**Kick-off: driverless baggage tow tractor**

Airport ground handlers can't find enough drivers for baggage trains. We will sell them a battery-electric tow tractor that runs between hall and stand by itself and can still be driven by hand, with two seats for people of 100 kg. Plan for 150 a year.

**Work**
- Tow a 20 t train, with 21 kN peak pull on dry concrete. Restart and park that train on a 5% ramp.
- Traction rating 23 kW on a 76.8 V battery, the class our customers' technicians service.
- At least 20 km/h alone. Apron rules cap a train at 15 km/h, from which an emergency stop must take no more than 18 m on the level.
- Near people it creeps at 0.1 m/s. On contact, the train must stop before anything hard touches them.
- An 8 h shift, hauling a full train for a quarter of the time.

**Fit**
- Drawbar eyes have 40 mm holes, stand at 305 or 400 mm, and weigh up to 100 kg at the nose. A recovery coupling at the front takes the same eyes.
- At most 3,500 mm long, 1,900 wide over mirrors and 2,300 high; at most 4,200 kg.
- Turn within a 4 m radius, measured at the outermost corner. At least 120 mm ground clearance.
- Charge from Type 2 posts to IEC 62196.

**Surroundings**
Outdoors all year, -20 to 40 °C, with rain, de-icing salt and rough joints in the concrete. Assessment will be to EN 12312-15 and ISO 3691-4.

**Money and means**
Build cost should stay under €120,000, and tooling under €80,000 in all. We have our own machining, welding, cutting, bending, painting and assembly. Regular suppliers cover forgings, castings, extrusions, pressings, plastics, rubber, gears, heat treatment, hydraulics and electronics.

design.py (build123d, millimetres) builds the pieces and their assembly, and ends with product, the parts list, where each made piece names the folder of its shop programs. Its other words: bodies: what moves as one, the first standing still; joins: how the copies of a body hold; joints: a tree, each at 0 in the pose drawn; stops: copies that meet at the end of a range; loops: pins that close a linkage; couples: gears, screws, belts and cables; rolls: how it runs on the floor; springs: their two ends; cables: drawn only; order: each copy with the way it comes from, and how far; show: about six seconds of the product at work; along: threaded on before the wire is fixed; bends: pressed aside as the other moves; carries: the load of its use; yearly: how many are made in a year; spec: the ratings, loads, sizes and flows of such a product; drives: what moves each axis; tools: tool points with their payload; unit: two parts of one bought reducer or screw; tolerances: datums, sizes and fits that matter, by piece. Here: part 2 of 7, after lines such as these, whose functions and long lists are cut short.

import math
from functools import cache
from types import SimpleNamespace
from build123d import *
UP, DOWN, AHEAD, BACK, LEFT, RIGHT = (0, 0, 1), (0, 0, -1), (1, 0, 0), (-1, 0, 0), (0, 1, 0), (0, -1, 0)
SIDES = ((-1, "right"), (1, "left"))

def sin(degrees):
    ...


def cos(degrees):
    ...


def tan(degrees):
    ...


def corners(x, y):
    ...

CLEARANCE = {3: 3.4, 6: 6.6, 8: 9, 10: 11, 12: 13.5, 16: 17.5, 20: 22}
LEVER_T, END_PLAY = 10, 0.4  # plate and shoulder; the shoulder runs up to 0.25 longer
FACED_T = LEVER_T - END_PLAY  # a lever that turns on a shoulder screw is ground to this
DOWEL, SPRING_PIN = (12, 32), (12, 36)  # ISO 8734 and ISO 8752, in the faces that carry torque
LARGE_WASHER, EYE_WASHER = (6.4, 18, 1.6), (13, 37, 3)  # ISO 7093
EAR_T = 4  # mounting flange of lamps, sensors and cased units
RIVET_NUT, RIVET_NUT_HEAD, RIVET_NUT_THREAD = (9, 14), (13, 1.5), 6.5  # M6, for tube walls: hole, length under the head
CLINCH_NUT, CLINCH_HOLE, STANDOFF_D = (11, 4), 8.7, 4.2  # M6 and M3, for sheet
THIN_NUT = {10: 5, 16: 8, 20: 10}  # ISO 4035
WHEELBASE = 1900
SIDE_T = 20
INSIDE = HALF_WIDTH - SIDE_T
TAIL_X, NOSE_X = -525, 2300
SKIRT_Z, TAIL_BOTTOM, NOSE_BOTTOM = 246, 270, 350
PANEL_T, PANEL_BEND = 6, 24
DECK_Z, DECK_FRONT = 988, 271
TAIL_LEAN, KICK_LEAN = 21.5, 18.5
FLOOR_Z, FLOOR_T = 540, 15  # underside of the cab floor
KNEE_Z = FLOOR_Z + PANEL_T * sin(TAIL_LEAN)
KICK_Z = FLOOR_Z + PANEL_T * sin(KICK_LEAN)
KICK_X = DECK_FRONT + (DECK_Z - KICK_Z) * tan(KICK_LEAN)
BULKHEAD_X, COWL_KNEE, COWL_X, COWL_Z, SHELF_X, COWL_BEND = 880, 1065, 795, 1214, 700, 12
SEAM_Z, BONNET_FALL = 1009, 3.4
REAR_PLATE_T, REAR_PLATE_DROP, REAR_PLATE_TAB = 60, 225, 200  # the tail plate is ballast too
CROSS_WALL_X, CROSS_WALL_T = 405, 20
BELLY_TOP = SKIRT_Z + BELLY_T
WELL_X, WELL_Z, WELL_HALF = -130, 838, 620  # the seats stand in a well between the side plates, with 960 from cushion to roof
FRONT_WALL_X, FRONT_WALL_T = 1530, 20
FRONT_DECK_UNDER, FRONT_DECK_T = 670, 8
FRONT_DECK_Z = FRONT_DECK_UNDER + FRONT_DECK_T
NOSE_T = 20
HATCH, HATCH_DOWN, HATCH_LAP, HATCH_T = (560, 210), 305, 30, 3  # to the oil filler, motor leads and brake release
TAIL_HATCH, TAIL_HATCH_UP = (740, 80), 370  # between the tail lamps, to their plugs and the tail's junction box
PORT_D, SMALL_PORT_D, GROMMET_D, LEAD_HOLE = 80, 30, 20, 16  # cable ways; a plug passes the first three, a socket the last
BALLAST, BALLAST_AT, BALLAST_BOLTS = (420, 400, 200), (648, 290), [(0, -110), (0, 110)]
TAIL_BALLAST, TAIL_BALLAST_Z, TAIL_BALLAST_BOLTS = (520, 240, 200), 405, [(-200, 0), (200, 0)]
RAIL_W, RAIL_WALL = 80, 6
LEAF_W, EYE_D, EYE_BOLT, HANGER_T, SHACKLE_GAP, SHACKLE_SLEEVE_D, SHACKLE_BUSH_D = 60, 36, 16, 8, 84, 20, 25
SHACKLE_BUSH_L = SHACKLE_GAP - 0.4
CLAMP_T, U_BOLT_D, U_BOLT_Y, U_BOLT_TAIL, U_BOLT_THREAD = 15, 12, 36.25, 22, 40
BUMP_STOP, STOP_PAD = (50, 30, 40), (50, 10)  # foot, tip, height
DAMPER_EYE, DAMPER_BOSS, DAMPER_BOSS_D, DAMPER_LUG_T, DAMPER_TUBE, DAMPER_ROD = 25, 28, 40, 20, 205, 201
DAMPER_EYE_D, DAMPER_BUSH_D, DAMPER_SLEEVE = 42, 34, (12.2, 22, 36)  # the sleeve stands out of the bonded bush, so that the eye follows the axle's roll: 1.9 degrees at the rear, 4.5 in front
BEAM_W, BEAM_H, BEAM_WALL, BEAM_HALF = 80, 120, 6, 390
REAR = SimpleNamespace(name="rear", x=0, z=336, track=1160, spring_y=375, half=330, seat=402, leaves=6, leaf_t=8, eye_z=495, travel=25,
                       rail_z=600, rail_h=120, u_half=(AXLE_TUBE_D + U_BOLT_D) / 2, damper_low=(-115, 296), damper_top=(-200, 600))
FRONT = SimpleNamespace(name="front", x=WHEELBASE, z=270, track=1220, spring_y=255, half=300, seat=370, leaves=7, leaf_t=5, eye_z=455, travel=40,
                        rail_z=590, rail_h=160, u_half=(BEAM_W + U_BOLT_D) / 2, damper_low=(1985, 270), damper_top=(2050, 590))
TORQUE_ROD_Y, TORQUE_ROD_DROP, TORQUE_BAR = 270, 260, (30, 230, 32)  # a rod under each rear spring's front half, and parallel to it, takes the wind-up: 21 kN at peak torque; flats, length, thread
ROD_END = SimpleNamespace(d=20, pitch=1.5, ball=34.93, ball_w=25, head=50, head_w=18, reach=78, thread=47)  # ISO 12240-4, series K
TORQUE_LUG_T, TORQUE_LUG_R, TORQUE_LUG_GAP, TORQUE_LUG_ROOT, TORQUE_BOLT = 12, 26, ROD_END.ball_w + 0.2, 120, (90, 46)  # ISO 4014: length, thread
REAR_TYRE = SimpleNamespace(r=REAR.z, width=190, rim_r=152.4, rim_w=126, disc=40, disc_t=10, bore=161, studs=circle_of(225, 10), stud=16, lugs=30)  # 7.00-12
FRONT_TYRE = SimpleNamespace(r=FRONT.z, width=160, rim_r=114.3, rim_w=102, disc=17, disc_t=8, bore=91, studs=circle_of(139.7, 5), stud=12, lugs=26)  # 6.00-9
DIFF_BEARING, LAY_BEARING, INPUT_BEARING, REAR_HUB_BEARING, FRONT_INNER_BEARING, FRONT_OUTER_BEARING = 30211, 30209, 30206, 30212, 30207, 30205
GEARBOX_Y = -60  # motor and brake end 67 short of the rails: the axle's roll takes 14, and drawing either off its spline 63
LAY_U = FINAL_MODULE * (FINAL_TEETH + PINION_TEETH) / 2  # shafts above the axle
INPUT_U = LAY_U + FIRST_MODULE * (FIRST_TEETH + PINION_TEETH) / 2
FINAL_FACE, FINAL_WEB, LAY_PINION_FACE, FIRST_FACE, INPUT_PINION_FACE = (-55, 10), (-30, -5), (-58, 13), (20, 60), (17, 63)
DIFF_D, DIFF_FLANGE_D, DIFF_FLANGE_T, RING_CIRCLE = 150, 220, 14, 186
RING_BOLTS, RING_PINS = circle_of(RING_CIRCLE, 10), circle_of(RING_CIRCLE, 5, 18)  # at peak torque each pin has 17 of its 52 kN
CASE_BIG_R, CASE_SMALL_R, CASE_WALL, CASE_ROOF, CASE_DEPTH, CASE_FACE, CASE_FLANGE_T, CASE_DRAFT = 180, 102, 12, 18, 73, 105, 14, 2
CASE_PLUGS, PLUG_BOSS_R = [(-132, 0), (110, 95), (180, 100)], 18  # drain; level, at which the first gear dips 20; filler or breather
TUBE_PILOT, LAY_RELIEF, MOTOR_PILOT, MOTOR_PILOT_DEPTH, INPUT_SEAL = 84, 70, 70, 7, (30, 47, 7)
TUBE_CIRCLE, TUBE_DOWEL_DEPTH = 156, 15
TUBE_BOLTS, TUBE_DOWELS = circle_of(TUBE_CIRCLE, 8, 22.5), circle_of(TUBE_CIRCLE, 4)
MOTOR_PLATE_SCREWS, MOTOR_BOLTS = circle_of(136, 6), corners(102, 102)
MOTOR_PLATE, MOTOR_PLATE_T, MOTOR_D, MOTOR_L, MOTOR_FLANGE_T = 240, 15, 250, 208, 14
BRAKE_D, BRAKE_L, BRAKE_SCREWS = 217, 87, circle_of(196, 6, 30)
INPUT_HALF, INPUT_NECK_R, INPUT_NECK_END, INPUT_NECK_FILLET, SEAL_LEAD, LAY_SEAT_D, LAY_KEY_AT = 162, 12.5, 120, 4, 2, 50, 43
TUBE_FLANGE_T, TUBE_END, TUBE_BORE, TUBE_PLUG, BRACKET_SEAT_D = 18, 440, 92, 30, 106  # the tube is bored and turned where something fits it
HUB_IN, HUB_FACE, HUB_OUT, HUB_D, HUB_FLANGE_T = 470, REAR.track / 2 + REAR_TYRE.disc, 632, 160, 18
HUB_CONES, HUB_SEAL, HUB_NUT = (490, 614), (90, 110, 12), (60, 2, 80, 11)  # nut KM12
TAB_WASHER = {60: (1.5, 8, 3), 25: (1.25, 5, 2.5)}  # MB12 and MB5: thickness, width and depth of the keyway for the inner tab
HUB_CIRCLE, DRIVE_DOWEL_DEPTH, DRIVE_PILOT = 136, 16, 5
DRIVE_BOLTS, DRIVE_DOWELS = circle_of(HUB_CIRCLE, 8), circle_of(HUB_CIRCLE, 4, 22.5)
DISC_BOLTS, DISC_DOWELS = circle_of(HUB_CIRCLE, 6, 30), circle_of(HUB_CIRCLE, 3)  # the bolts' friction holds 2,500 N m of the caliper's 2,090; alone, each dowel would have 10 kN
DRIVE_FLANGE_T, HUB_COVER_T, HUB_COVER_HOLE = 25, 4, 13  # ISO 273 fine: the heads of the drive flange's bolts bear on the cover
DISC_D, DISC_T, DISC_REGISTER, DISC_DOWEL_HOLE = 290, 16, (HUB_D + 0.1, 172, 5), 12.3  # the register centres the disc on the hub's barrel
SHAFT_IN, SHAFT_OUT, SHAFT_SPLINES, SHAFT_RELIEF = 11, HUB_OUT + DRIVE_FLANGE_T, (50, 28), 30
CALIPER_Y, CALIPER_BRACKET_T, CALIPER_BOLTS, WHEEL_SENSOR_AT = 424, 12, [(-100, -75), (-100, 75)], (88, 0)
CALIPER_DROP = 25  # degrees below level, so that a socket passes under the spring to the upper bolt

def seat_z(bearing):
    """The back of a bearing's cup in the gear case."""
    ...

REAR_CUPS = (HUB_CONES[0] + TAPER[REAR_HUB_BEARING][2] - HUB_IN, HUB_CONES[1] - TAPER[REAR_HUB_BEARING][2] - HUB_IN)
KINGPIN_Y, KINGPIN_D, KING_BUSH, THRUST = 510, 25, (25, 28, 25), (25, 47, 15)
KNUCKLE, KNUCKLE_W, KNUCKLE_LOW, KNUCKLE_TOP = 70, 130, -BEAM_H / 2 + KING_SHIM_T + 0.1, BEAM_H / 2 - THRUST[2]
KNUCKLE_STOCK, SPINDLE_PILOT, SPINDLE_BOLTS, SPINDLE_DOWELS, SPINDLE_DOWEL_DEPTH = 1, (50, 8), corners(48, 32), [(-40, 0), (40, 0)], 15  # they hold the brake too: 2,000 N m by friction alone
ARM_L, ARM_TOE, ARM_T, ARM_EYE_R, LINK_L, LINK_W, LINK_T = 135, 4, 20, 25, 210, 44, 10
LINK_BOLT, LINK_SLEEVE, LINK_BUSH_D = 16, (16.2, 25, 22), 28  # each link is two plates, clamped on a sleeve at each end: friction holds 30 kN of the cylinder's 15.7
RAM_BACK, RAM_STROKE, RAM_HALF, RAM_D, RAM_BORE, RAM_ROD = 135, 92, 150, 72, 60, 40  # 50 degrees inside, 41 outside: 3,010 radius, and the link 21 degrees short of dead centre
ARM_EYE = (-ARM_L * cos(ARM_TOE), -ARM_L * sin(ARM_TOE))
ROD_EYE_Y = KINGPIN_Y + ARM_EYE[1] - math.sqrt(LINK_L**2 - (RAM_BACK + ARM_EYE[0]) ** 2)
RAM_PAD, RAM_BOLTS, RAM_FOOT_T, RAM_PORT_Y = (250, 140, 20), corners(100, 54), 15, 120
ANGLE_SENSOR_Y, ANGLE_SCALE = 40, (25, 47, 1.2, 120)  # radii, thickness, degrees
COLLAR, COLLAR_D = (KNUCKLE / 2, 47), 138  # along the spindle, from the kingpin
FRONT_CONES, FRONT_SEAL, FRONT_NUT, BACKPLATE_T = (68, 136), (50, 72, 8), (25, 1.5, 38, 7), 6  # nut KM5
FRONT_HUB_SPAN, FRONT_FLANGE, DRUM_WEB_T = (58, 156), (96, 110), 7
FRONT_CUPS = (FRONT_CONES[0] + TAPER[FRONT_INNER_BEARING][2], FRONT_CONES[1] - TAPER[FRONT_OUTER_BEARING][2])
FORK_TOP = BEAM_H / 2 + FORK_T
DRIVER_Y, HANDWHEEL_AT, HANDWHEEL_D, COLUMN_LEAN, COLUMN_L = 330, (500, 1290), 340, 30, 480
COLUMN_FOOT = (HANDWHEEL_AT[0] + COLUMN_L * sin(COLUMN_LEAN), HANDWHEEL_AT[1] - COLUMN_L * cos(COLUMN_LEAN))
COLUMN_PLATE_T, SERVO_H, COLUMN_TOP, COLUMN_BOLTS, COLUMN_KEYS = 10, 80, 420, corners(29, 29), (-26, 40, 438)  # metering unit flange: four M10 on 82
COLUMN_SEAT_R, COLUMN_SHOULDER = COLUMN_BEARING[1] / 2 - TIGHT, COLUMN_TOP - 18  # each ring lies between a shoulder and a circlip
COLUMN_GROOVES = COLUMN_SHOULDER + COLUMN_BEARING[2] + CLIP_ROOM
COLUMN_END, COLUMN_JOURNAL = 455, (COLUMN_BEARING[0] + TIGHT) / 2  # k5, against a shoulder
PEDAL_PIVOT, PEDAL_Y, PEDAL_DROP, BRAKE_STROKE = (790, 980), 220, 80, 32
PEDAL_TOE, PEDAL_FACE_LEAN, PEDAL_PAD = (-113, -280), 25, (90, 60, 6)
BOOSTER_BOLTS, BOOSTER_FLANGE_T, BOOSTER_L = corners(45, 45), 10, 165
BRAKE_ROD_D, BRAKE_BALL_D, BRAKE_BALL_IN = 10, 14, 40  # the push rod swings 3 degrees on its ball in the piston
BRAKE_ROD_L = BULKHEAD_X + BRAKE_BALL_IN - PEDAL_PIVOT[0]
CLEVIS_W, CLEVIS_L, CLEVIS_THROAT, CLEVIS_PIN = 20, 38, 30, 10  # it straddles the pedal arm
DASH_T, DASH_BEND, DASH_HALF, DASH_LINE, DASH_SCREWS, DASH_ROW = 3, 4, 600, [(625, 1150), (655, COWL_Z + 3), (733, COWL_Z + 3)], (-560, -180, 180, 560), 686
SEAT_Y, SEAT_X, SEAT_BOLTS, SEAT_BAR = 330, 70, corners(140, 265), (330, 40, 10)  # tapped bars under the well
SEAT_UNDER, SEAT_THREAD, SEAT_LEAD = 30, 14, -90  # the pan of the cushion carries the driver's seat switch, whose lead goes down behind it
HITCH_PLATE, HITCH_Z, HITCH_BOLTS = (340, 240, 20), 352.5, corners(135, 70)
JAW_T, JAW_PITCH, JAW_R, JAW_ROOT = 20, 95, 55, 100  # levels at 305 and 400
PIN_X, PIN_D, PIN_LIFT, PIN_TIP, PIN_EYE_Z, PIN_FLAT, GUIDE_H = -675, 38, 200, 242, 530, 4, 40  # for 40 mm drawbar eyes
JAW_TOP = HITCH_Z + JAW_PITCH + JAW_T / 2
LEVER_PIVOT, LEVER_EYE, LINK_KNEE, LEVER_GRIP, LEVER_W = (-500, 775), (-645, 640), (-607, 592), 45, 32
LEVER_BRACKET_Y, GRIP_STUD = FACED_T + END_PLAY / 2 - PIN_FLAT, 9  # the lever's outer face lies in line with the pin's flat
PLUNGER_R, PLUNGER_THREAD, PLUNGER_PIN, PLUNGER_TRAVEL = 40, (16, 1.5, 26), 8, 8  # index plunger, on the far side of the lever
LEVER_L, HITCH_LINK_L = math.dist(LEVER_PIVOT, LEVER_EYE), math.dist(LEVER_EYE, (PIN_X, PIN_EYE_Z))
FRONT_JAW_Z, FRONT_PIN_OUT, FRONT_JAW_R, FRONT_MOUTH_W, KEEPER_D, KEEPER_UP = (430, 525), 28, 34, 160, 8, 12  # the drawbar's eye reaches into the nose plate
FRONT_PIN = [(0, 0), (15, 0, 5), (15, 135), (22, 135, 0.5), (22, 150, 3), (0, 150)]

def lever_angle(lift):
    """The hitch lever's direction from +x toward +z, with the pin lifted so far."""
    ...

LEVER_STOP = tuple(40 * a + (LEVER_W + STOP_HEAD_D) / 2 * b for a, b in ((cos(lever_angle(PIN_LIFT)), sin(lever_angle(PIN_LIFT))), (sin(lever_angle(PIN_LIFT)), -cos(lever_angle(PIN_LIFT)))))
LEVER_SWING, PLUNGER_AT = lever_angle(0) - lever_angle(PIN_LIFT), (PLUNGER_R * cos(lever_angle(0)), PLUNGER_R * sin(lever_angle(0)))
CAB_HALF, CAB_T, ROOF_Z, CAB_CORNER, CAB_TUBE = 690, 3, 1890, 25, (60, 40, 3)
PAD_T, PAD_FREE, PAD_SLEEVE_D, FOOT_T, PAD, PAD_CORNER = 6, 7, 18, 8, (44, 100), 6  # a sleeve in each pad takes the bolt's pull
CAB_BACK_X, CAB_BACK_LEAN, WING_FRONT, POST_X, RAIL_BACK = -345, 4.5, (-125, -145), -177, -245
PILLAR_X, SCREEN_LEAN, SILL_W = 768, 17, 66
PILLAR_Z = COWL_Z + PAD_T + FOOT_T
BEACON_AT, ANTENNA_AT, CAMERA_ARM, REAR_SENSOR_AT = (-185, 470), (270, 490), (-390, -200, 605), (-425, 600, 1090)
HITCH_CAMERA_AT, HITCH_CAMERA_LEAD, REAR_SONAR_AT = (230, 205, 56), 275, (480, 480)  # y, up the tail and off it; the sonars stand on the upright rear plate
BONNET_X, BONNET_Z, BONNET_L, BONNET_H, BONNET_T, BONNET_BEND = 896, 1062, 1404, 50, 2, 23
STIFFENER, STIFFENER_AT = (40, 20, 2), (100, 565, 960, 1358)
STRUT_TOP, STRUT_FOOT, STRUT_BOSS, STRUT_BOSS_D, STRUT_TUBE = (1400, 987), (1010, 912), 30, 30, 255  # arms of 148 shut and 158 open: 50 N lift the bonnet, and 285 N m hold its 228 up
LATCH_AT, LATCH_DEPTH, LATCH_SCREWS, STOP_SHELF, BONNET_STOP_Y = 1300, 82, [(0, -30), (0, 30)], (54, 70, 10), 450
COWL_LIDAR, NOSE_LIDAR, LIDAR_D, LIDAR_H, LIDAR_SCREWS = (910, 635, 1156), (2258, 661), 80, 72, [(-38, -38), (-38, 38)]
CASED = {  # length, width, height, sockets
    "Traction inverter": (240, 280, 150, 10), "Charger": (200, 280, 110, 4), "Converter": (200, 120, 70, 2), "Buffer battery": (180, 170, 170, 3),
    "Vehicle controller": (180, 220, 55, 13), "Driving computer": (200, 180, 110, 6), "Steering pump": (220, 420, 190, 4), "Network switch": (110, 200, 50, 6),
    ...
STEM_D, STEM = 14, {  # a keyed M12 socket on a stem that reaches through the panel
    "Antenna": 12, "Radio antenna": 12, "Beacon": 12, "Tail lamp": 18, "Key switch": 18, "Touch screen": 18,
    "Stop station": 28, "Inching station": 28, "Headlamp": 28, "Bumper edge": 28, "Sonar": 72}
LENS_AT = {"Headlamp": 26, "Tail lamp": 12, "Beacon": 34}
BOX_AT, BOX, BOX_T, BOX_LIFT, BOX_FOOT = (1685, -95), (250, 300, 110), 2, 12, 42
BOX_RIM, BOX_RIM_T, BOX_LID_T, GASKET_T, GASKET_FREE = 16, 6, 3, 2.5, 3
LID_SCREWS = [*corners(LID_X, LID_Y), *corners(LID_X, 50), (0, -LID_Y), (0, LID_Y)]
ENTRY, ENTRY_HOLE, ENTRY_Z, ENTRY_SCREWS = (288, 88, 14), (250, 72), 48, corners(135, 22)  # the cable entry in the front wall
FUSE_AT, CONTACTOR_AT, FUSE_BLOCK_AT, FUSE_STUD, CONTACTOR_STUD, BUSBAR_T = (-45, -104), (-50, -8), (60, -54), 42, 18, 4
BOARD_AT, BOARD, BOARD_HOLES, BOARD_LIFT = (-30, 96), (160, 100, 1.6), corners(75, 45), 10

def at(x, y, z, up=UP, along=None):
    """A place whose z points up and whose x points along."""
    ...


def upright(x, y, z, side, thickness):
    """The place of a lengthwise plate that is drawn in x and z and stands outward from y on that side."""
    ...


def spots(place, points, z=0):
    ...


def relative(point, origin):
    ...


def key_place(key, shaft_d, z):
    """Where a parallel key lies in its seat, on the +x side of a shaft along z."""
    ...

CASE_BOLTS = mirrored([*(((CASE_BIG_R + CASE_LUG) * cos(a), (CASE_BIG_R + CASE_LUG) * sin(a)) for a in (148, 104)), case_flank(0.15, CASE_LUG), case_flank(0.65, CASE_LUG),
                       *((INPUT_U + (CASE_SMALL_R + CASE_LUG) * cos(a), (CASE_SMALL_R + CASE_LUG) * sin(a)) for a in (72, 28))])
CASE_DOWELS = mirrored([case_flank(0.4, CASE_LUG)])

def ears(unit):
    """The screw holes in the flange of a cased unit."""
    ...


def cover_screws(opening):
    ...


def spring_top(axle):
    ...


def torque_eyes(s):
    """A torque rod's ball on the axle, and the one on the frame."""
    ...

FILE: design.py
def torque_cheeks(eye):
    """The places of the two plates that hold a torque rod's ball between them."""
    return [upright(eye.X, side * eye.Y + TORQUE_LUG_GAP / 2, eye.Z, side, TORQUE_LUG_T) for side, _ in SIDES]


def rail_ends(axle):
    """Where a rail's middle line begins and ends."""
    if axle is FRONT:
        return FRONT_WALL_X + FRONT_WALL_T, NOSE_X - NOSE_T
    return (TAIL_X + (axle.rail_z - KNEE_Z) * tan(TAIL_LEAN) + PANEL_T / cos(TAIL_LEAN), KICK_X - (axle.rail_z - KICK_Z) * tan(KICK_LEAN) - PANEL_T / cos(KICK_LEAN))


def under_bonnet(x):
    return BONNET_Z - (x - BONNET_X) * tan(BONNET_FALL) - BONNET_T / cos(BONNET_FALL)


def on_bonnet(along, down, origin):
    """A point under the bonnet's skin, seen from the side, from that origin."""
    deep = BONNET_T + down
    return relative((BONNET_X + along * cos(BONNET_FALL) - deep * sin(BONNET_FALL), BONNET_Z - along * sin(BONNET_FALL) - deep * cos(BONNET_FALL)), origin)


# The frames of sloping panels: z is their outward normal.
GEARBOX = at(0, GEARBOX_Y, REAR.z, LEFT, UP)
COLUMN = at(COLUMN_FOOT[0], DRIVER_Y, COLUMN_FOOT[1], (-sin(COLUMN_LEAN), 0, cos(COLUMN_LEAN)), (cos(COLUMN_LEAN), 0, sin(COLUMN_LEAN)))
BONNET = at(BONNET_X, 0, BONNET_Z, (sin(BONNET_FALL), 0, cos(BONNET_FALL)), (cos(BONNET_FALL), 0, -sin(BONNET_FALL)))
SCREEN = at(PILLAR_X + CAB_TUBE[0] / 2 / cos(SCREEN_LEAN), 0, PILLAR_Z, (cos(SCREEN_LEAN), 0, sin(SCREEN_LEAN)), LEFT)
CAB_BACK = at(CAB_BACK_X, 0, DECK_Z + PAD_T, (-cos(CAB_BACK_LEAN), 0, sin(CAB_BACK_LEAN)), RIGHT)
TAIL = at(TAIL_X, 0, KNEE_Z, (-cos(TAIL_LEAN), 0, sin(TAIL_LEAN)), RIGHT)
KICK = at(DECK_FRONT, 0, DECK_Z, (cos(KICK_LEAN), 0, sin(KICK_LEAN)), LEFT) * Pos(0, -HATCH_DOWN, 0)
HATCHES = {"Service cover": (KICK, HATCH), "Tail cover": (TAIL * Pos(0, TAIL_HATCH_UP, 0), TAIL_HATCH)}
HITCH_CAMERA = TAIL * at(-HITCH_CAMERA_AT[0], *HITCH_CAMERA_AT[1:], AHEAD, RIGHT)  # it looks down the tail, at the jaws
COWL = at(COWL_X, 0, COWL_Z, (COWL_Z - COWL_KNEE, 0, BULKHEAD_X - COWL_X), LEFT)
BONNET_STOP_X = BONNET_X + STIFFENER_AT[-1] * cos(BONNET_FALL)
SHELF_TOP = under_bonnet(BONNET_STOP_X + BUMP_STOP[1] / 2) - STIFFENER[1] / cos(BONNET_FALL) - BUMP_STOP[2]
COWL_LIDAR_ROOT = COWL_X + (BULKHEAD_X - COWL_X) * (COWL_Z - COWL_LIDAR[2]) / (COWL_Z - COWL_KNEE)
REAR_SENSOR_ROOT = CAB_BACK_X + (REAR_SENSOR_AT[2] - PANEL_T - DECK_Z - PAD_T) * tan(CAB_BACK_LEAN)


# ================================================================ where each copy stands, in the order of assembly
PLACES, WHERE, BODIES, JOINS, HOLES = {}, {}, {"frame": []}, [], {}
THIN_PANELS = {"Roof": CAB_T, "Dashboard": DASH_T, "Box base": BOX_T}


def register(piece, place, body):
    PLACES.setdefault(piece, []).append(place)
    copy = f"{piece}-{len(PLACES[piece])}"
    WHERE[copy] = place
    BODIES.setdefault(body, []).append(copy)
    return copy


def join(kind, copy, *others):
    JOINS.extend([copy, other, kind] for other in others)


def drill(host, d, places):
    """Notes holes in a panel for what is mounted on it."""
    HOLES.setdefault(host.rpartition("-")[0], {}).setdefault(d, []).extend(WHERE[host].inverse() * place for place in places)


def direction(place, way=UP):
    return [round(v, 6) for v in (place * Pos(way)).position - place.position]


class Stage:
    """A sub-assembly: its steps, and the body that its copies belong to unless another is named."""

    def __init__(self, name, body="frame"):
        self.name, self.body, self.steps = name, body, []
        self.beyond = None  # further moves that lead out of the footwell or the like

    def step(self, copies, way, travel):
        way = Vector(way).normalized() * math.copysign(1, travel)
        route = {"path": [list(way * abs(travel)), *map(list, self.beyond)]} if self.beyond else {"from": list(way), "travel": abs(travel)}
        self.steps.append({"put": copies, **(route if self.steps else {})})

    def put(self, piece, places, travel=0, way=None, body=None):
        """One copy or a list of them; they come along their own z unless a way is given."""
        many = isinstance(places, list)
        copies = [register(piece, place, body or self.body) for place in (places if many else [places])]
        self.step(copies, way or direction(WHERE[copies[0]]), travel)
        return copies if many else copies[0]

    def unit(self, parts, travel=0, way=None):
        """The parts of one bought unit: (piece, place, body)."""
        copies = [register(*part) for part in parts]
        self.step(copies, way or direction(WHERE[copies[0]]), travel)
        return copies

    def take(self, stage, way, travel):
        self.steps.append({"group": stage.name, "steps": stage.steps})
        self.step(["@" + stage.name], way, travel)

    def mount(self, piece, host, place, travel=60, holes=None, extra=None, way=None):
        """A lamp, sensor or cased unit on M6 screws, with a hole behind it if its socket is on that side. Plate is tapped; tube and sheet take nuts."""
        holes, panel = holes or ears(piece), host.rpartition("-")[0]
        if piece in STEM:
            drill(host, LEAD_HOLE, [place])
        if panel.endswith(("pillar", "header")):
            join("crimp", host, *self.put("Rivet nut", spots(place, holes), 30))
            drill(host, RIVET_NUT[0], spots(place, holes))
            place, screw = place * Pos(0, 0, RIVET_NUT_HEAD[1]), "Screw M6x20"
        elif panel in THIN_PANELS:
            self.clinch(host, spots(place, holes))
            screw = "Screw M6x12"
        else:
            drill(host, 6, spots(place, holes))
            screw = "Screw M6x10"
        copy, *front = self.unit([(piece, place, self.body)] + ([(extra, place, self.body)] if extra else []), travel, way)
        if piece in LENS_AT:
            join("glue", copy, *front)
        self.put(screw, spots(place, holes, EAR_T), travel if self.beyond else 30)
        return copy

    def clinch(self, host, places):
        """Nuts in the back of a sheet that is too thin to tap."""
        thickness = THIN_PANELS[host.rpartition("-")[0]]
        join("press", host, *self.put("Clinch nut M6", [place * Pos(0, 0, -thickness) * Rot(180, 0, 0) for place in places], 10))
        drill(host, CLINCH_HOLE, places)

    def bearing(self, name, place, cup_body, cone_body, travel):
        return self.unit([(f"Cup {name}", place, cup_body), (f"Cone {name}", place, cone_body)], travel)

    def bush(self, piece, host, place):
        copy = self.put(piece, place, 40)
        drill(host, SMALL_PORT_D if piece == "Small cable bush" else PORT_D, [place])
        join("press", copy, host)


def weld_frame(stage):
    """MAG-welded in a jig from the belly outward."""
    belly = stage.put("Belly plate", Pos(BULKHEAD_X - PANEL_T, 0, SKIRT_Z))
    bulkhead = stage.put("Bulkhead", Location(), 200)
    front_wall = stage.put("Front wall", at(FRONT_WALL_X, 0, BELLY_TOP, AHEAD), 500, UP)
    floor = stage.put("Floor plate", Pos(KICK_X, 0, FLOOR_Z), 400, BACK)
    cross_wall = stage.put("Cross wall", at(CROSS_WALL_X, 0, SKIRT_Z, AHEAD), 300, DOWN)
    rails = {}
    for axle in (REAR, FRONT):
        rails[axle.name] = stage.put(f"{axle.name.title()} rail", [at(rail_ends(axle)[0], s * axle.spring_y, axle.rail_z, AHEAD, UP) for s, _ in SIDES], 900, UP)
    rear_plate = stage.put("Rear plate", at(TAIL_X, 0, 0, AHEAD), 300, DOWN)
    nose = stage.put("Nose plate", at(NOSE_X - NOSE_T, 0, 0, AHEAD), 100)
    join("weld", belly, bulkhead, front_wall)
    join("weld", floor, bulkhead, cross_wall)
    join("weld", stage.put("Keel", Pos(CROSS_WALL_X + CROSS_WALL_T, 0, SKIRT_Z), -100), cross_wall, belly)
    join("weld", cross_wall, *stage.put("Torque bracket", [place for s, _ in SIDES for place in torque_cheeks(torque_eyes(s)[1])], 100, BACK))
    join("weld", rear_plate, *rails["rear"])
    join("weld", front_wall, *rails["front"])
    join("weld", nose, *rails["front"])
    for axle in (REAR, FRONT):
        for (s, _), rail in zip(SIDES, rails[axle.name]):
            for face, out in ((axle.spring_y + RAIL_W / 2, s), (axle.spring_y - RAIL_W / 2 - HANGER_T, -s)):
                join("weld", rail, stage.put(f"{axle.name.title()} hanger", upright(axle.x + axle.half, face, axle.eye_z, s, HANGER_T), 100, (0, out, 0)))
            x, z = axle.damper_top
            join("weld", rail, stage.put("Damper boss", at(x, s * (axle.spring_y - RAIL_W / 2), z, (0, -s, 0)), 100))
            join("weld", rail, stage.put("Stop pad", at(axle.x, s * axle.spring_y, axle.rail_z - axle.rail_h / 2, DOWN), 60))
    well = Stage("seat well")
    deck, pan = well.put("Seat deck", Location()), well.put("Seat pan", Location(), -200)
    join("weld", deck, pan)
    for s, _ in SIDES:
        join("weld", well.put("Well cheek", upright(0, WELL_HALF, 0, s, PANEL_T), 100, (0, s, 0)), deck, pan)
    join("weld", pan, *well.put("Seat bar", [seat * Pos(0, s * SEAT_BOLTS[-1][1], -PANEL_T - SEAT_BAR[2]) for seat in SEATS for s, _ in SIDES], -30))
    stage.take(well, UP, 600)
    front_deck = stage.put("Front deck", Pos(FRONT_WALL_X, 0, FRONT_DECK_UNDER), 600)
    join("weld", deck, rear_plate, floor, *rails["rear"])
    join("weld", front_deck, front_wall, nose, *rails["front"])
    join("weld", deck, stage.put("Camera lug", HITCH_CAMERA * Pos(0, 0, -PANEL_T), 100, direction(TAIL)))
    join("weld", nose, *stage.put("Stop shelf", [Pos(BONNET_STOP_X, s * BONNET_STOP_Y, SHELF_TOP - STOP_SHELF[2]) for s, _ in SIDES], 400))
    join("weld", nose, *stage.put("Front jaw", [Pos(NOSE_X + FRONT_PIN_OUT, 0, z) for z in FRONT_JAW_Z], 100, AHEAD))
    join("weld", bulkhead, stage.put("Column plate", COLUMN * Pos(0, 0, -COLUMN_PLATE_T), 300, BACK))
    join("weld", bulkhead, stage.put("Pedal bracket", upright(PEDAL_PIVOT[0], PEDAL_Y, PEDAL_PIVOT[1], 1, LEVER_T), 200, BACK))
    join("weld", bulkhead, *stage.put("Lidar shelf", [Pos(COWL_LIDAR[0], s * COWL_LIDAR[1], COWL_LIDAR[2]) for s, _ in SIDES], 100, AHEAD))
    join("weld", deck, stage.put("Lever bracket", upright(LEVER_PIVOT[0], LEVER_BRACKET_Y, LEVER_PIVOT[1], 1, LEVER_T), 200, BACK))
    for s, hand in SIDES:
        side = stage.put(f"{hand.title()} side plate", upright(0, INSIDE, 0, s, SIDE_T), 100, (0, s, 0))
        join("weld", side, belly, bulkhead, front_wall, floor, cross_wall, rear_plate, nose, deck, front_deck)
        join("weld", side, stage.put("Strut boss", at(STRUT_FOOT[0], s * INSIDE, STRUT_FOOT[1], (0, -s, 0)), 100))


def clamp_spring(stage, axle, s, beam):
    """The leaf spring on its seat, under a plate and two U-bolts."""
    y, top, title = s * axle.spring_y, spring_top(axle), axle.name.title()
    stage.put(f"{title} spring", Pos(axle.x, y, axle.seat), 200, body="rear springs" if axle is REAR else None)
    stage.put(f"{title} spring plate", Pos(axle.x, y, top), 60)
    join("clamp", beam, *stage.put(f"{title} U-bolt", [Pos(axle.x, y + k * U_BOLT_Y, axle.z) for k in (-1, 1)], -300))
    stage.put("Lock nut M12", spots(Pos(axle.x, y, top + CLAMP_T), corners(axle.u_half, U_BOLT_Y)), 100)


def build_gearbox(stage):
    """Shims behind the cups set each shaft's preload. The halves, tubes and covers are joined with flange sealant."""
    shafts = ((0, DIFF_BEARING, "differential"), (LAY_U, LAY_BEARING, "layshaft"), (INPUT_U, INPUT_BEARING, "rotor"))
    halves = {s: at(0, GEARBOX_Y, REAR.z, (0, s, 0), UP) for s, _ in SIDES}
    flip = Rot(180, 0, 0)
    right = stage.put("Gear case half", halves[-1])
    cones = {}
    for u, name, body in shafts:
        stage.put(f"Shim {name}", halves[-1] * Pos(u, 0, seat_z(name)), -150)
        cup, cones[body] = stage.bearing(name, halves[-1] * Pos(u, 0, seat_z(name)) * flip, "rear axle", body, 150)
        join("press", cup, right)
    diff = Stage("differential", "differential")
    case = diff.unit([("Differential case", GEARBOX, "differential"), *(("Side gear", at(0, GEARBOX_Y, REAR.z, (0, s, 0)), f"rear {hand} wheel") for s, hand in SIDES)])[0]
    gear = diff.put("Final gear", GEARBOX, 200)
    for pin in diff.put("Spring pin", spots(GEARBOX, RING_PINS, FINAL_WEB[0] - DIFF_FLANGE_T), 100):
        join("press", pin, gear, case)
    diff.put("Bolt M12x40", spots(GEARBOX, RING_BOLTS, FINAL_WEB[1]), 100)
    stage.take(diff, LEFT, 200)
    lay = Stage("layshaft", "layshaft")
    layshaft = lay.put("Layshaft", GEARBOX * Pos(LAY_U, 0, 0))
    join("press", layshaft, lay.put("Key 14x9x45", GEARBOX * Pos(LAY_U, 0, 0) * key_place("lay", LAY_SEAT_D, LAY_KEY_AT), 50))
    join("press", layshaft, lay.put("First gear", GEARBOX * Pos(LAY_U, 0, 0), 120))
    stage.take(lay, LEFT, 220)
    pinion = stage.put("Input shaft", GEARBOX * Pos(INPUT_U, 0, 0), 300, body="rotor")
    cups = []
    for (u, name, body), shaft in zip(shafts, (case, layshaft, pinion)):
        cup, cone = stage.bearing(name, halves[1] * Pos(u, 0, seat_z(name)) * flip, "rear axle", body, -120)
        join("press", shaft, cone, cones[body])
        stage.put(f"Shim {name}", halves[1] * Pos(u, 0, seat_z(name)), 120)
        cups.append(cup)
    join("press", right, *stage.put("Dowel 10x24", spots(GEARBOX, CASE_DOWELS, -12), 50))
    left = stage.put("Gear case half", halves[1], 200)
    join("press", left, *cups)
    stage.put("Bolt M10x45", spots(halves[1], CASE_BOLTS, CASE_FLANGE_T), 160)
    stage.put("Lock nut M10", spots(halves[-1], CASE_BOLTS, CASE_FLANGE_T), 160)
    for (s, _), half in zip(SIDES, (right, left)):
        join("press", half, stage.put("Input seal", halves[s] * Pos(INPUT_U, 0, CASE_FACE - MOTOR_PILOT_DEPTH) * flip, -100))  # its lip faces the oil
        stage.put("Oil plug", spots(halves[s], CASE_PLUGS[: 2 if s > 0 else 3], CASE_FACE), 60)
        join("press", half, *stage.put("Hardened dowel", spots(halves[s], TUBE_DOWELS, CASE_FACE - TUBE_DOWEL_DEPTH), 60))
    stage.put("Breather", spots(halves[1], CASE_PLUGS[2:], CASE_FACE), 60)
    motor, brake = (halves[s] * Pos(INPUT_U, 0, CASE_FACE + MOTOR_PLATE_T) for s in (1, -1))
    for piece, face in (("Motor plate", motor), ("Brake plate", brake)):
        stage.put(piece, face * Pos(0, 0, -MOTOR_PLATE_T), 100)
        stage.put("Countersunk M10x30", spots(face, MOTOR_PLATE_SCREWS), 100)
    stage.unit([("Motor stator", motor, "rear axle"), ("Motor rotor", motor, "rotor")], 100)
    stage.put("Bolt M12x30", spots(motor, MOTOR_BOLTS, MOTOR_FLANGE_T), 250)
    stage.unit([("Parking brake", brake, "rear axle"), ("Parking brake disc", brake, "rotor")], 100)
    stage.put("Screw M8x100", spots(brake, BRAKE_SCREWS, BRAKE_L), 120)


def build_rear_axle():
    stage = Stage("rear axle", "rear axle")
    build_gearbox(stage)
    for s, hand in SIDES:
        out, wheel, inner_end = (0, s, 0), f"rear {hand} wheel", s * GEARBOX_Y
        on = lambda y: at(0, s * y, REAR.z, out)
        dropped = lambda y: on(y) * Rot(0, 0, -s * CALIPER_DROP)
        arm = Stage(f"{hand} axle tube", "rear axle")
        tube = arm.put("Long axle tube" if s > 0 else "Axle tube", on(inner_end + CASE_FACE + TUBE_FLANGE_T))
        join("weld", tube, arm.put("Tube flange", on(inner_end + CASE_FACE), -70))
        join("weld", tube, arm.put("Caliper bracket", upright(0, CALIPER_Y, REAR.z, s, CALIPER_BRACKET_T), 60, out))
        join("weld", tube, arm.put("Rear spindle", on(TUBE_END), 60))
        join("weld", tube, arm.put("Saddle", upright(0, REAR.spring_y - LEAF_W / 2, REAR.z, s, LEAF_W), 100, UP))
        join("weld", tube, arm.put("Rear damper lug", upright(REAR.damper_low[0], REAR.spring_y - RAIL_W / 2 - DAMPER_BOSS, REAR.damper_low[1], s, DAMPER_LUG_T), 100, (*REAR.damper_low[:1], 0, REAR.damper_low[1] - REAR.z)))
        join("weld", tube, *arm.put("Torque lug", torque_cheeks(torque_eyes(s)[0]), 100, DOWN))
        stage.take(arm, out, 50)
        for ahead in (True, False):
            stage.put("Bolt M12x35", spots(on(inner_end + CASE_FACE), [p for p in TUBE_BOLTS if (p[0] > 0) == ahead], TUBE_FLANGE_T), 45)
        hub = Stage(f"rear {hand} hub", wheel)
        barrel = hub.put("Rear hub", on(HUB_IN))
        inner = hub.bearing(REAR_HUB_BEARING, on(HUB_IN + REAR_CUPS[0]) * Rot(180, 0, 0), wheel, "rear axle", 80)
        outer = hub.bearing(REAR_HUB_BEARING, on(HUB_IN + REAR_CUPS[1]), wheel, "rear axle", 80)
        join("press", barrel, inner[0], outer[0], hub.put("Rear hub seal", on(HUB_IN), -40))
        hub.put("Wheel stud M16", [place * Rot(180, 0, 0) for place in spots(on(HUB_FACE - HUB_FLANGE_T), REAR_TYRE.studs)], 200)
        join("press", barrel, *hub.put("Hardened dowel", spots(on(HUB_OUT - DRIVE_DOWEL_DEPTH), DRIVE_DOWELS), 60))
        join("press", barrel, *hub.put("Hardened dowel", spots(on(HUB_IN + DRIVE_DOWEL_DEPTH - DOWEL[1]), DISC_DOWELS), -60))
        hub.put("Brake disc", on(HUB_IN - DISC_T), -40)
        hub.put("Bolt M10x35", [place * Rot(180, 0, 0) for place in spots(on(HUB_IN - DISC_T), DISC_BOLTS)], 60)
        stage.take(hub, out, 220)
        stage.put("Rear tab washer", on(HUB_CONES[1]), 60)
        stage.put("Rear hub nut", on(HUB_CONES[1] + TAB_WASHER[HUB_NUT[0]][0]), 60)
        stage.put("Long half shaft" if s > 0 else "Half shaft", on(inner_end + SHAFT_IN), 760, body=wheel)
        stage.put("Drive flange", on(HUB_OUT), 60, body=wheel)
        stage.put("Hub cover", on(HUB_OUT + DRIVE_FLANGE_T), 40, body=wheel)
        stage.put("Bolt M12x50", spots(on(SHAFT_OUT + HUB_COVER_T), DRIVE_BOLTS), 80, body=wheel)
        stage.put("Bolt M8x16", on(SHAFT_OUT + HUB_COVER_T), 40, body=wheel)
        clamp_spring(stage, REAR, s, tube)
        stage.put("Brake caliper", dropped(CALIPER_Y + CALIPER_BRACKET_T), 150, (-cos(CALIPER_DROP), 0, -sin(CALIPER_DROP)))
        stage.put("Caliper bolt", [place * Rot(180, 0, 0) for place in spots(dropped(CALIPER_Y), CALIPER_BOLTS)], 40)
        stage.put("Wheel speed sensor", on(CALIPER_Y) * Pos(WHEEL_SENSOR_AT) * Rot(180, 0, 0), 50)
    return stage


def knuckle_place(s):
    return Pos(WHEELBASE, s * KINGPIN_Y, FRONT.z)


def arm_eye(s):
    return (WHEELBASE + ARM_EYE[0], s * (KINGPIN_Y + ARM_EYE[1]), FRONT.z)


def rod_eye(s):
    return (WHEELBASE - RAM_BACK, s * ROD_EYE_Y, FRONT.z)

def fit_link(stage, middle, body):
    """A plate above and one below the eyes of arm and rod, so that both joints are in double shear."""
    ends, half = [(0, 0), (LINK_L, 0)], LINK_SLEEVE[2] / 2
    stage.put("Link sleeve", spots(middle, ends, -half), 30, body=body)
    stage.put("Steering link", middle * Pos(0, 0, half), 30, body=body)
    stage.put("Bolt M16x65", spots(middle, ends, half + LINK_T), 80, body=body)
    stage.put("Steering link", middle * Pos(0, 0, -half - LINK_T), -50, body=body)
    stage.put("Lock nut M16", [place * Rot(180, 0, 0) for place in spots(middle, ends, -half - LINK_T)], 40, body=body)


def build_front_axle():
    stage = Stage("front axle", "front axle")
    beam = stage.put("Axle beam", at(WHEELBASE, -BEAM_HALF, FRONT.z, LEFT))
    join("weld", beam, stage.put("Cylinder pad", at(WHEELBASE - BEAM_W / 2, 0, FRONT.z, BACK), 60))
    forks = {}
    for s, _ in SIDES:
        forks[s] = [stage.put("Upper fork plate", at(WHEELBASE, s * KINGPIN_Y, FRONT.z + BEAM_H / 2, UP, (0, s, 0)), 80),
                    stage.put("Lower fork plate", at(WHEELBASE, s * KINGPIN_Y, FRONT.z - FORK_TOP, UP, (0, s, 0)), -80)]
        join("weld", beam, *forks[s], stage.put("Spring seat", Pos(WHEELBASE, s * FRONT.spring_y, FRONT.z + BEAM_H / 2), 80))
        join("weld", beam, stage.put("Front damper lug", upright(FRONT.damper_low[0], FRONT.spring_y - RAIL_W / 2 - DAMPER_BOSS, FRONT.damper_low[1], s, DAMPER_LUG_T), 80, AHEAD))
    ram = at(WHEELBASE - RAM_BACK, 0, FRONT.z, LEFT)
    _, rod = stage.unit([("Steering cylinder", ram, "front axle"), ("Steering rod", ram, "steering rod")], 100, BACK)
    stage.put("Bolt M12x30", spots(at(WHEELBASE - BEAM_W / 2, 0, FRONT.z, BACK), RAM_BOLTS, RAM_PAD[2] + RAM_FOOT_T), 120)
    for s, hand in SIDES:
        out, body, wheel, king = (0, s, 0), f"{hand} knuckle", f"front {hand} wheel", knuckle_place(s)
        on = lambda reach: at(WHEELBASE, s * (KINGPIN_Y + reach), FRONT.z, out)
        knuckle = Stage(body, body)
        block = knuckle.put("Knuckle", king * Rot(0, 0, 90 - 90 * s))
        join("weld", block, arm := knuckle.put("Steering arm", at(*arm_eye(s)[:2], FRONT.z - s * ARM_T / 2, (0, 0, s)), 60, BACK))
        join("press", arm, knuckle.put("Link bush", Pos(arm_eye(s)) * Pos(0, 0, -ARM_T / 2), 30))
        join("press", block, knuckle.put("Kingpin bush", king * Pos(0, 0, KNUCKLE_LOW), -50), knuckle.put("Kingpin bush", king * Pos(0, 0, KNUCKLE_TOP - KING_BUSH[2]), 50))
        join("press", block, *knuckle.put("Hardened dowel", spots(on(COLLAR[0] - SPINDLE_DOWEL_DEPTH), SPINDLE_DOWELS), 50))
        stage.take(knuckle, out, 250)
        stage.put("Kingpin shim", king * Pos(0, 0, -BEAM_H / 2), 120, AHEAD)
        stage.unit([("Thrust race", king * Pos(0, 0, KNUCKLE_TOP), body), ("Thrust washer", king * Pos(0, 0, KNUCKLE_TOP), "front axle")], 120, AHEAD)
        join("press", stage.put("Kingpin", king, 200), *forks[s])
        join("glue", stage.put("Angle scale", at(WHEELBASE, s * KINGPIN_Y, FRONT.z + KNUCKLE_TOP, UP, (0, -s, 0)), 45, (0, -s, 0), body), block)
        stage.put("Steering angle sensor", king * Pos(0, -s * ANGLE_SENSOR_Y, FORK_TOP), 60)
        join("press", rod, stage.put("Link bush", Pos(rod_eye(s)) * Pos(0, 0, -ARM_T / 2), 30, body="steering rod"))
        fit_link(stage, at(*arm_eye(s), UP, Vector(rod_eye(s)) - Vector(arm_eye(s))), f"{hand} link")
        stage.put("Front spindle", on(0), 60, body=body)
        stage.put("Front brake", on(COLLAR[1]), 150, body=body)
        stage.put("Bolt M12x40", spots(on(COLLAR[1] + BACKPLATE_T), SPINDLE_BOLTS), 150, body=body)
        hub = Stage(f"front {hand} hub", wheel)
        barrel = hub.put("Front hub", on(0))
        inner = hub.bearing(FRONT_INNER_BEARING, on(FRONT_CUPS[0]) * Rot(180, 0, 0), wheel, body, 60)
        outer = hub.bearing(FRONT_OUTER_BEARING, on(FRONT_CUPS[1]), wheel, body, 60)
        join("press", barrel, inner[0], outer[0], hub.put("Front hub seal", on(FRONT_HUB_SPAN[0]), -30))
        hub.put("Wheel stud M12", [place * Rot(180, 0, 0) for place in spots(on(FRONT_FLANGE[0]), FRONT_TYRE.studs)], 100)
        stage.take(hub, out, 150)
        stage.put("Front tab washer", on(FRONT_CONES[1]), 50, body=body)
        stage.put("Front hub nut", on(FRONT_CONES[1] + TAB_WASHER[FRONT_NUT[0]][0]), 50, body=body)
        stage.put("Hub cap", on(FRONT_HUB_SPAN[1]), 40, body=wheel)
        stage.put("Brake drum", on(FRONT_FLANGE[1]), 130, body=wheel)
        clamp_spring(stage, FRONT, s, beam)
    return stage


def damper_eyes(axle, s):
    y = s * (axle.spring_y - RAIL_W / 2 - DAMPER_BOSS - DAMPER_SLEEVE[2] / 2)
    return [Vector(x, y, z) for x, z in (axle.damper_low, axle.damper_top)]


def strut_eyes(s):
    return [Vector(x, s * (INSIDE - STRUT_BOSS - LEVER_T / 2), z) for x, z in (STRUT_TOP, STRUT_FOOT)]


def fit_damper(stage, axle, s, name):
    """Each bush's sleeve is clamped on its lug or boss; the washer keeps the eye on even if the rubber fails."""
    inward, (low, top), damper = (0, -s, 0), damper_eyes(axle, s), Stage(name)
    halves = damper.unit([("Damper tube", at(*low, top - low, LEFT), f"{name} tube"), ("Damper rod", at(*top, low - top, LEFT), f"{name} rod")])
    mounts = [(at(*low, inward), f"{axle.name} axle"), (at(*top, inward), "frame")]
    for half, part, (eye, body) in zip(halves, ("tube", "rod"), mounts):
        join("press", half, damper.unit([("Damper bush", eye, f"{name} {part}"), ("Damper sleeve", eye, body)], 50)[0])
    stage.take(damper, inward, 50)
    for eye, body in mounts:
        stage.put("Eye washer", eye * Pos(0, 0, DAMPER_SLEEVE[2] / 2), 20, body=body)
        stage.put("Bolt M12x60", eye * Pos(0, 0, DAMPER_SLEEVE[2] / 2 + EYE_WASHER[2]), 70, body=body)


def fit_torque_rod(stage, s, name):
    """Its rod ends are screwed in until the gear case stands upright, and locked."""
    eyes, rod = torque_eyes(s), Stage(name, name)
    ends = [(at(*eye, other - eye, LEFT), body) for eye, other, body in zip(eyes, eyes[::-1], ("rear axle", "frame"))]
    bar_from = ((eyes[1] - eyes[0]).length - TORQUE_BAR[1]) / 2
    rod.put("Torque rod", ends[0][0] * Pos(0, 0, bar_from))
    for place, body in ends:
        end = Stage(f"{name} end on {body}", name)
        end.unit([("Rod end", place, name), ("Rod end ball", place, body)])
        end.put("Thin nut M20x1.5", place * Pos(0, 0, bar_from - THIN_NUT[ROD_END.d]), 50)
        rod.take(end, direction(place), -40)
    stage.take(rod, DOWN, 100)
    for eye, (_, body) in zip(eyes, ends):
        cheek = lambda way: at(*eye, (0, way, 0)) * Pos(0, 0, TORQUE_LUG_GAP / 2 + TORQUE_LUG_T)
        stage.put("Shank bolt M20x90", cheek(s), 100, body=body)
        stage.put("Lock nut M20", cheek(-s), 45, body=body)


def hang_axle(stage, axle, built):
    """Axle and springs come up from below; then eye bolts, shackles, torque rods, dampers and wheels."""
    title, underside = axle.name.title(), axle.rail_z - axle.rail_h / 2 - STOP_PAD[1]
    for s, _ in SIDES:
        stage.put("Bump stop", at(axle.x, s * axle.spring_y, underside, DOWN), 80)
        rail = f"{title} rail-{1 if s < 0 else 2}"
        join("press", rail, stage.put("Shackle bush", at(axle.x - axle.half, s * (axle.spring_y - SHACKLE_BUSH_L / 2), axle.rail_z, (0, s, 0)), 100))
        stage.put("Shackle sleeve", at(axle.x - axle.half, s * (axle.spring_y - SHACKLE_GAP / 2), axle.rail_z, (0, s, 0)), 100)
    stage.take(built, DOWN, 900)
    for s, hand in SIDES:
        out, inward, y = (0, s, 0), (0, -s, 0), axle.spring_y
        for face, way in ((y + SHACKLE_GAP / 2, out), (y - SHACKLE_GAP / 2 - HANGER_T, inward)):
            stage.put(f"{title} shackle", upright(axle.x - axle.half, face, axle.eye_z, s, HANGER_T) * Rot(0, 0, 90), 400, DOWN)
        bolts = [(axle.x + axle.half, axle.eye_z, RAIL_W), (axle.x - axle.half, axle.eye_z, SHACKLE_GAP), (axle.x - axle.half, axle.rail_z, SHACKLE_GAP)]
        stage.put("Bolt M16x120", [at(x, s * (y + gap / 2 + HANGER_T), z, out) for x, z, gap in bolts], 150)
        stage.put("Lock nut M16", [at(x, s * (y - gap / 2 - HANGER_T), z, inward) for x, z, gap in bolts], 50)
        if axle is REAR:
            fit_torque_rod(stage, s, f"{hand} torque rod")
        fit_damper(stage, axle, s, f"{axle.name} {hand} damper")
        tyre, wheel = REAR_TYRE if axle is REAR else FRONT_TYRE, f"{axle.name} {hand} wheel"
        centre = at(axle.x, s * axle.track / 2, axle.z, out)
        stage.unit([(f"{title} rim", centre, wheel), (f"{title} tyre", centre, wheel)], 300)
        stage.put(f"Wheel nut M{tyre.stud}", spots(centre, tyre.studs, tyre.disc + tyre.disc_t), 120, body=wheel)


def lock_pivot(stage, place, body=None, plate=LEVER_T):
    """A shoulder screw through a plate, with a thin nut behind."""
    stage.put("Shoulder screw 12x10", place, 60, body=body)
    stage.put("Thin nut M10", place * Pos(0, 0, -plate) * Rot(180, 0, 0), 20, body=body)


PLUNGER_OUT = PLUNGER_THREAD[2] - LEVER_T + 0.3  # its nose stops short of the lever


def fit_hitches(stage):
    stage.put("Tail ballast", at(TAIL_X + REAR_PLATE_T, 0, TAIL_BALLAST_Z, AHEAD), 600, DOWN)
    stage.put("Bolt M20x100", spots(at(TAIL_X, 0, TAIL_BALLAST_Z, BACK), TAIL_BALLAST_BOLTS), 150)
    stage.put("Floor ballast", [at(BALLAST_AT[0], s * BALLAST_AT[1], FLOOR_Z - BALLAST[2]) for s, _ in SIDES], -600)
    stage.put("Bolt M20x50", [place for s, _ in SIDES for place in spots(Pos(BALLAST_AT[0], s * BALLAST_AT[1], FLOOR_Z + FLOOR_T), BALLAST_BOLTS)], 100)
    hitch = Stage("hitch")
    back = at(TAIL_X, 0, HITCH_Z, BACK)
    plate = hitch.put("Hitch plate", back)
    jaws = hitch.put("Hitch jaw", [Pos(PIN_X, 0, HITCH_Z + k * JAW_PITCH - JAW_T / 2) for k in (-1, 0, 1)], 100, BACK)
    join("weld", plate, *jaws)
    join("weld", jaws[-1], hitch.put("Pin guide", Pos(PIN_X, 0, JAW_TOP), 60))
    stage.take(hitch, BACK, 100)
    stage.put("Bolt M20x60", spots(back, HITCH_BOLTS, HITCH_PLATE[2]), 250)
    stage.put("Hitch pin", Pos(PIN_X, 0, PIN_TIP), 320, body="hitch pin")
    pivot = at(LEVER_PIVOT[0], LEVER_BRACKET_Y, LEVER_PIVOT[1], RIGHT)
    stage.put("Screw M8x10", pivot * Pos(LEVER_STOP), 40)
    lever = pivot * Pos(0, 0, END_PLAY / 2) * Rot(0, 0, lever_angle(0))
    stage.put("Hitch lever", lever, 60, body="hitch lever")
    lock_pivot(stage, pivot)
    plunger = Stage("plunger")
    seat = pivot * Pos(*PLUNGER_AT, -LEVER_T) * Rot(180, 0, 0)
    plunger.unit([("Plunger body", seat * Pos(0, 0, PLUNGER_OUT), "frame"), ("Plunger pin", seat * Pos(0, 0, PLUNGER_OUT), "plunger")])
    plunger.put("Thin nut M16x1.5", seat, -40)
    stage.take(plunger, LEFT, 60)
    stage.put("Lever grip", lever * Pos(LEVER_L + LEVER_GRIP, 0, 0) * Rot(180, 0, 0), 60, body="hitch lever")
    stage.put("Hitch link", at(PIN_X, -PIN_FLAT - END_PLAY / 2, PIN_EYE_Z, RIGHT), 60, body="hitch link")
    lock_pivot(stage, at(LEVER_EYE[0], -PIN_FLAT, LEVER_EYE[1], RIGHT), "hitch lever", FACED_T)
    stage.put("Shoulder screw 12x10", at(PIN_X, -PIN_FLAT, PIN_EYE_Z, RIGHT), 60, body="hitch pin")
    tip = Pos(NOSE_X + FRONT_PIN_OUT, 0, FRONT_JAW_Z[1] + JAW_T - FRONT_PIN[2][1])
    join("rests", pin := stage.put("Front pin", tip, 200), "Front jaw-2")
    join("snap", stage.put("Keeper pin", tip * at(0, FRONT_PIN[1][0], KEEPER_UP, LEFT), 60), pin)


PEDAL = at(PEDAL_PIVOT[0], PEDAL_Y - END_PLAY / 2, PEDAL_PIVOT[1], RIGHT)
BOOSTER = at(BULKHEAD_X, PEDAL_Y - LEVER_T / 2, PEDAL_PIVOT[1] - PEDAL_DROP, AHEAD)
BRAKE_BALL = BOOSTER * Pos(0, 0, BRAKE_BALL_IN)
CLEVIS_AT = (BRAKE_BALL * Pos(0, 0, -BRAKE_ROD_L)).position
SEATS = [Pos(SEAT_X, s * SEAT_Y, WELL_Z) for s, _ in SIDES]


def fit_controls(stage):
    stage.unit([("Brake booster", BOOSTER, "frame"), ("Brake piston", BOOSTER, "brake piston"), ("Brake rod", BRAKE_BALL, "brake rod")], 200)
    stage.put("Bolt M8x25", spots(BOOSTER, BOOSTER_BOLTS, BOOSTER_FLANGE_T), 200)
    stage.put("Lock nut M8", [place * Rot(180, 0, 0) for place in spots(BOOSTER, BOOSTER_BOLTS, -PANEL_T)], 200)
    drill("Bulkhead-1", CLEARANCE[8], spots(BOOSTER, BOOSTER_BOLTS))
    drill("Bulkhead-1", SMALL_PORT_D, [BOOSTER])
    pedal = Stage("pedal", "pedal")
    arm = pedal.put("Pedal arm", PEDAL)
    face = (-cos(PEDAL_FACE_LEAN), 0, sin(PEDAL_FACE_LEAN))
    join("weld", arm, pedal.put("Pedal pad", at(PEDAL_PIVOT[0] + PEDAL_TOE[0], PEDAL_Y - LEVER_T / 2, PEDAL_PIVOT[1] + PEDAL_TOE[1], face, LEFT), 40))
    stage.take(pedal, BACK, 200)
    stage.beyond = [(-200, 0, 0)]
    lock_pivot(stage, at(PEDAL_PIVOT[0], PEDAL_Y, PEDAL_PIVOT[1], RIGHT))
    cheek = CLEVIS_AT + (0, CLEVIS_W / 2, 0)
    stage.put("Shoulder screw 10x20", at(*cheek, RIGHT), 60, body="brake rod")
    stage.put("Lock nut M8", at(*cheek, LEFT), 20, body="brake rod")
    stage.mount("Accelerator", "Floor plate-1", Pos(750, 40, FLOOR_Z + FLOOR_T))
    stage.beyond = None
    stage.unit([("Metering unit", COLUMN, "frame"), ("Metering spool", COLUMN, "column")], 220, direction(COLUMN, BACK))
    stage.unit([("Steering servo", COLUMN, "frame"), ("Servo output", COLUMN, "column")], 100)
    shaft = Stage("column shaft", "column")
    rod = shaft.put("Column shaft", COLUMN)
    join("press", rod, *shaft.put("Key 8x7x32", [COLUMN * key_place("column", 25, z) for z in COLUMN_KEYS[:2]], 40))
    stage.take(shaft, direction(COLUMN), 200)
    jacket = Stage("column jacket")
    tube = jacket.put("Column tube", COLUMN)
    join("weld", tube, jacket.put("Column flange", COLUMN * Pos(0, 0, SERVO_H), -40))
    stage.take(jacket, direction(COLUMN), 420)
    stage.put("Bolt M10x120", spots(COLUMN, COLUMN_BOLTS, SERVO_H + COLUMN_PLATE_T), 400)
    seat = COLUMN * Pos(0, 0, COLUMN_SHOULDER)
    outer, inner = stage.unit([("Column bearing outer", seat, "frame"), ("Column bearing inner", seat, "column")], 80)
    join("press", tube, outer)
    join("snap", tube, stage.put("Bore circlip", COLUMN * Pos(0, 0, COLUMN_GROOVES), 60))
    join("snap", rod, stage.put("Shaft circlip", COLUMN * Pos(0, 0, COLUMN_GROOVES), 60, body="column"))
    join("press", rod, inner, stage.put("Key 6x6x25", COLUMN * key_place("wheel", 20, COLUMN_KEYS[2]), 40, body="column"))
    stage.put("Handwheel", COLUMN, 100, body="column")
    stage.put("Screw M8x20", COLUMN * Pos(0, 0, COLUMN_END + 7), 60, body="column")
    stage.mount("Junction box", "Bulkhead-1", at(BULKHEAD_X - PANEL_T, -130, 1020, BACK, UP))
    dash = Stage("dashboard")
    panel = dash.put("Dashboard", Location())
    for piece, y, extra in (("Stop station", 30, "Stop button"), ("Stop station", -505, "Stop button"), ("Key switch", 480, None), ("Touch screen", -330, "Screen glass")):
        dash.mount(piece, panel, Pos(DASH_ROW, y, COWL_Z + DASH_T), extra=extra)
    stage.take(dash, UP, 20)
    screws = [Pos(DASH_LINE[2][0] - 14, y, COWL_Z + DASH_T) for y in DASH_SCREWS]
    stage.put("Screw M6x10", screws, 60)
    drill("Bulkhead-1", 6, screws)
    drill("Dashboard-1", CLEARANCE[6], screws)
    for piece, (place, opening) in HATCHES.items():
        stage.put(piece, place, 60)
        stage.put("Button screw M6x10", spots(place, cover_screws(opening), HATCH_T), 40)
        drill("Seat deck-1", 6, spots(place, cover_screws(opening)))
    grommet, switch = SEATS[1] * Pos(SEAT_LEAD, 0, 0), SEATS[1] * at(0, 0, SEAT_UNDER, DOWN, BACK)
    join("press", "Seat pan-1", stage.put("Grommet", grommet, 20))
    drill("Seat pan-1", GROMMET_D, [grommet])
    stage.put("Seat", SEATS[0], 300)
    driver = Stage("driver's seat")
    driver.put("Seat", SEATS[1])
    driver.put("Seat switch", switch, 60)
    driver.put("Button screw M6x16", spots(switch, ears("Seat switch"), EAR_T), 60)
    stage.take(driver, UP, 300)
    for seat in SEATS:
        stage.put("Bolt M8x20", spots(seat, SEAT_BOLTS, EAR_T), 200)
        drill("Seat pan-1", CLEARANCE[8], spots(seat, SEAT_BOLTS))


POWER_BOX = Pos(*BOX_AT, FRONT_DECK_Z)
BOX_FLOOR = POWER_BOX * Pos(0, 0, BOX_LIFT + BOX_T)
BOX_ENTRY = BOX_FLOOR * at(BOX[0] / 2, 0, ENTRY_Z, AHEAD)
BUSBAR_ENDS = [(FUSE_AT[0] - FUSE_STUD, FUSE_AT[1]), (CONTACTOR_AT[0] - CONTACTOR_STUD, CONTACTOR_AT[1])]
LUG_STUDS = [(FUSE_AT[0] + FUSE_STUD, FUSE_AT[1]), (CONTACTOR_AT[0] + CONTACTOR_STUD, CONTACTOR_AT[1])]


def build_power_box():
    """Welded tight all round and clear of the deck; the screws in its floor go in with thread sealant."""
    box, rim = Stage("power box"), POWER_BOX * Pos(0, 0, BOX_LIFT + BOX[2])
    base = box.put("Box base", POWER_BOX * Pos(0, 0, BOX_LIFT))
    sides = [box.put("Box side", POWER_BOX * Rot(0, 0, 90 - 90 * s), 60, (0, s, 0)) for s, _ in SIDES]
    join("weld", base, *sides)
    join("weld", box.put("Box rim", rim, 60), base, *sides)
    board = BOX_FLOOR * Pos(*BOARD_AT, BOARD_LIFT)
    standoffs = spots(board, BOARD_HOLES, -BOARD_LIFT - BOX_T)
    join("press", base, *box.put("Standoff M3x12", standoffs, -30))
    drill(base, STANDOFF_D, standoffs)
    box.mount("Cable entry", base, BOX_ENTRY, holes=ENTRY_SCREWS)
    for piece, (x, y) in (("Fuse block", FUSE_BLOCK_AT), ("Main fuse", FUSE_AT), ("Contactor", CONTACTOR_AT)):
        box.mount(piece, base, BOX_FLOOR * Pos(x, y, 0), 150)
    studs = BOX_FLOOR * Pos(0, 0, CASED["Main fuse"][2])
    box.put("Busbar", studs, 100)
    box.put("Cable lug", spots(studs, LUG_STUDS), 100)
    box.put("Nut M8", spots(studs, BUSBAR_ENDS + LUG_STUDS, BUSBAR_T), 100)
    box.put("Stop board", board, 150)
    box.put("Pan screw M3x6", spots(board, BOARD_HOLES, BOARD[2]), 150)
    box.put("Box gasket", rim * Pos(0, 0, BOX_RIM_T - (GASKET_FREE - GASKET_T) / 2), 40)
    box.put("Box lid", rim * Pos(0, 0, BOX_RIM_T + GASKET_T), 40)
    box.put("Screw M6x12", spots(rim, LID_SCREWS, BOX_RIM_T + GASKET_T + BOX_LID_T), 40)
    return box
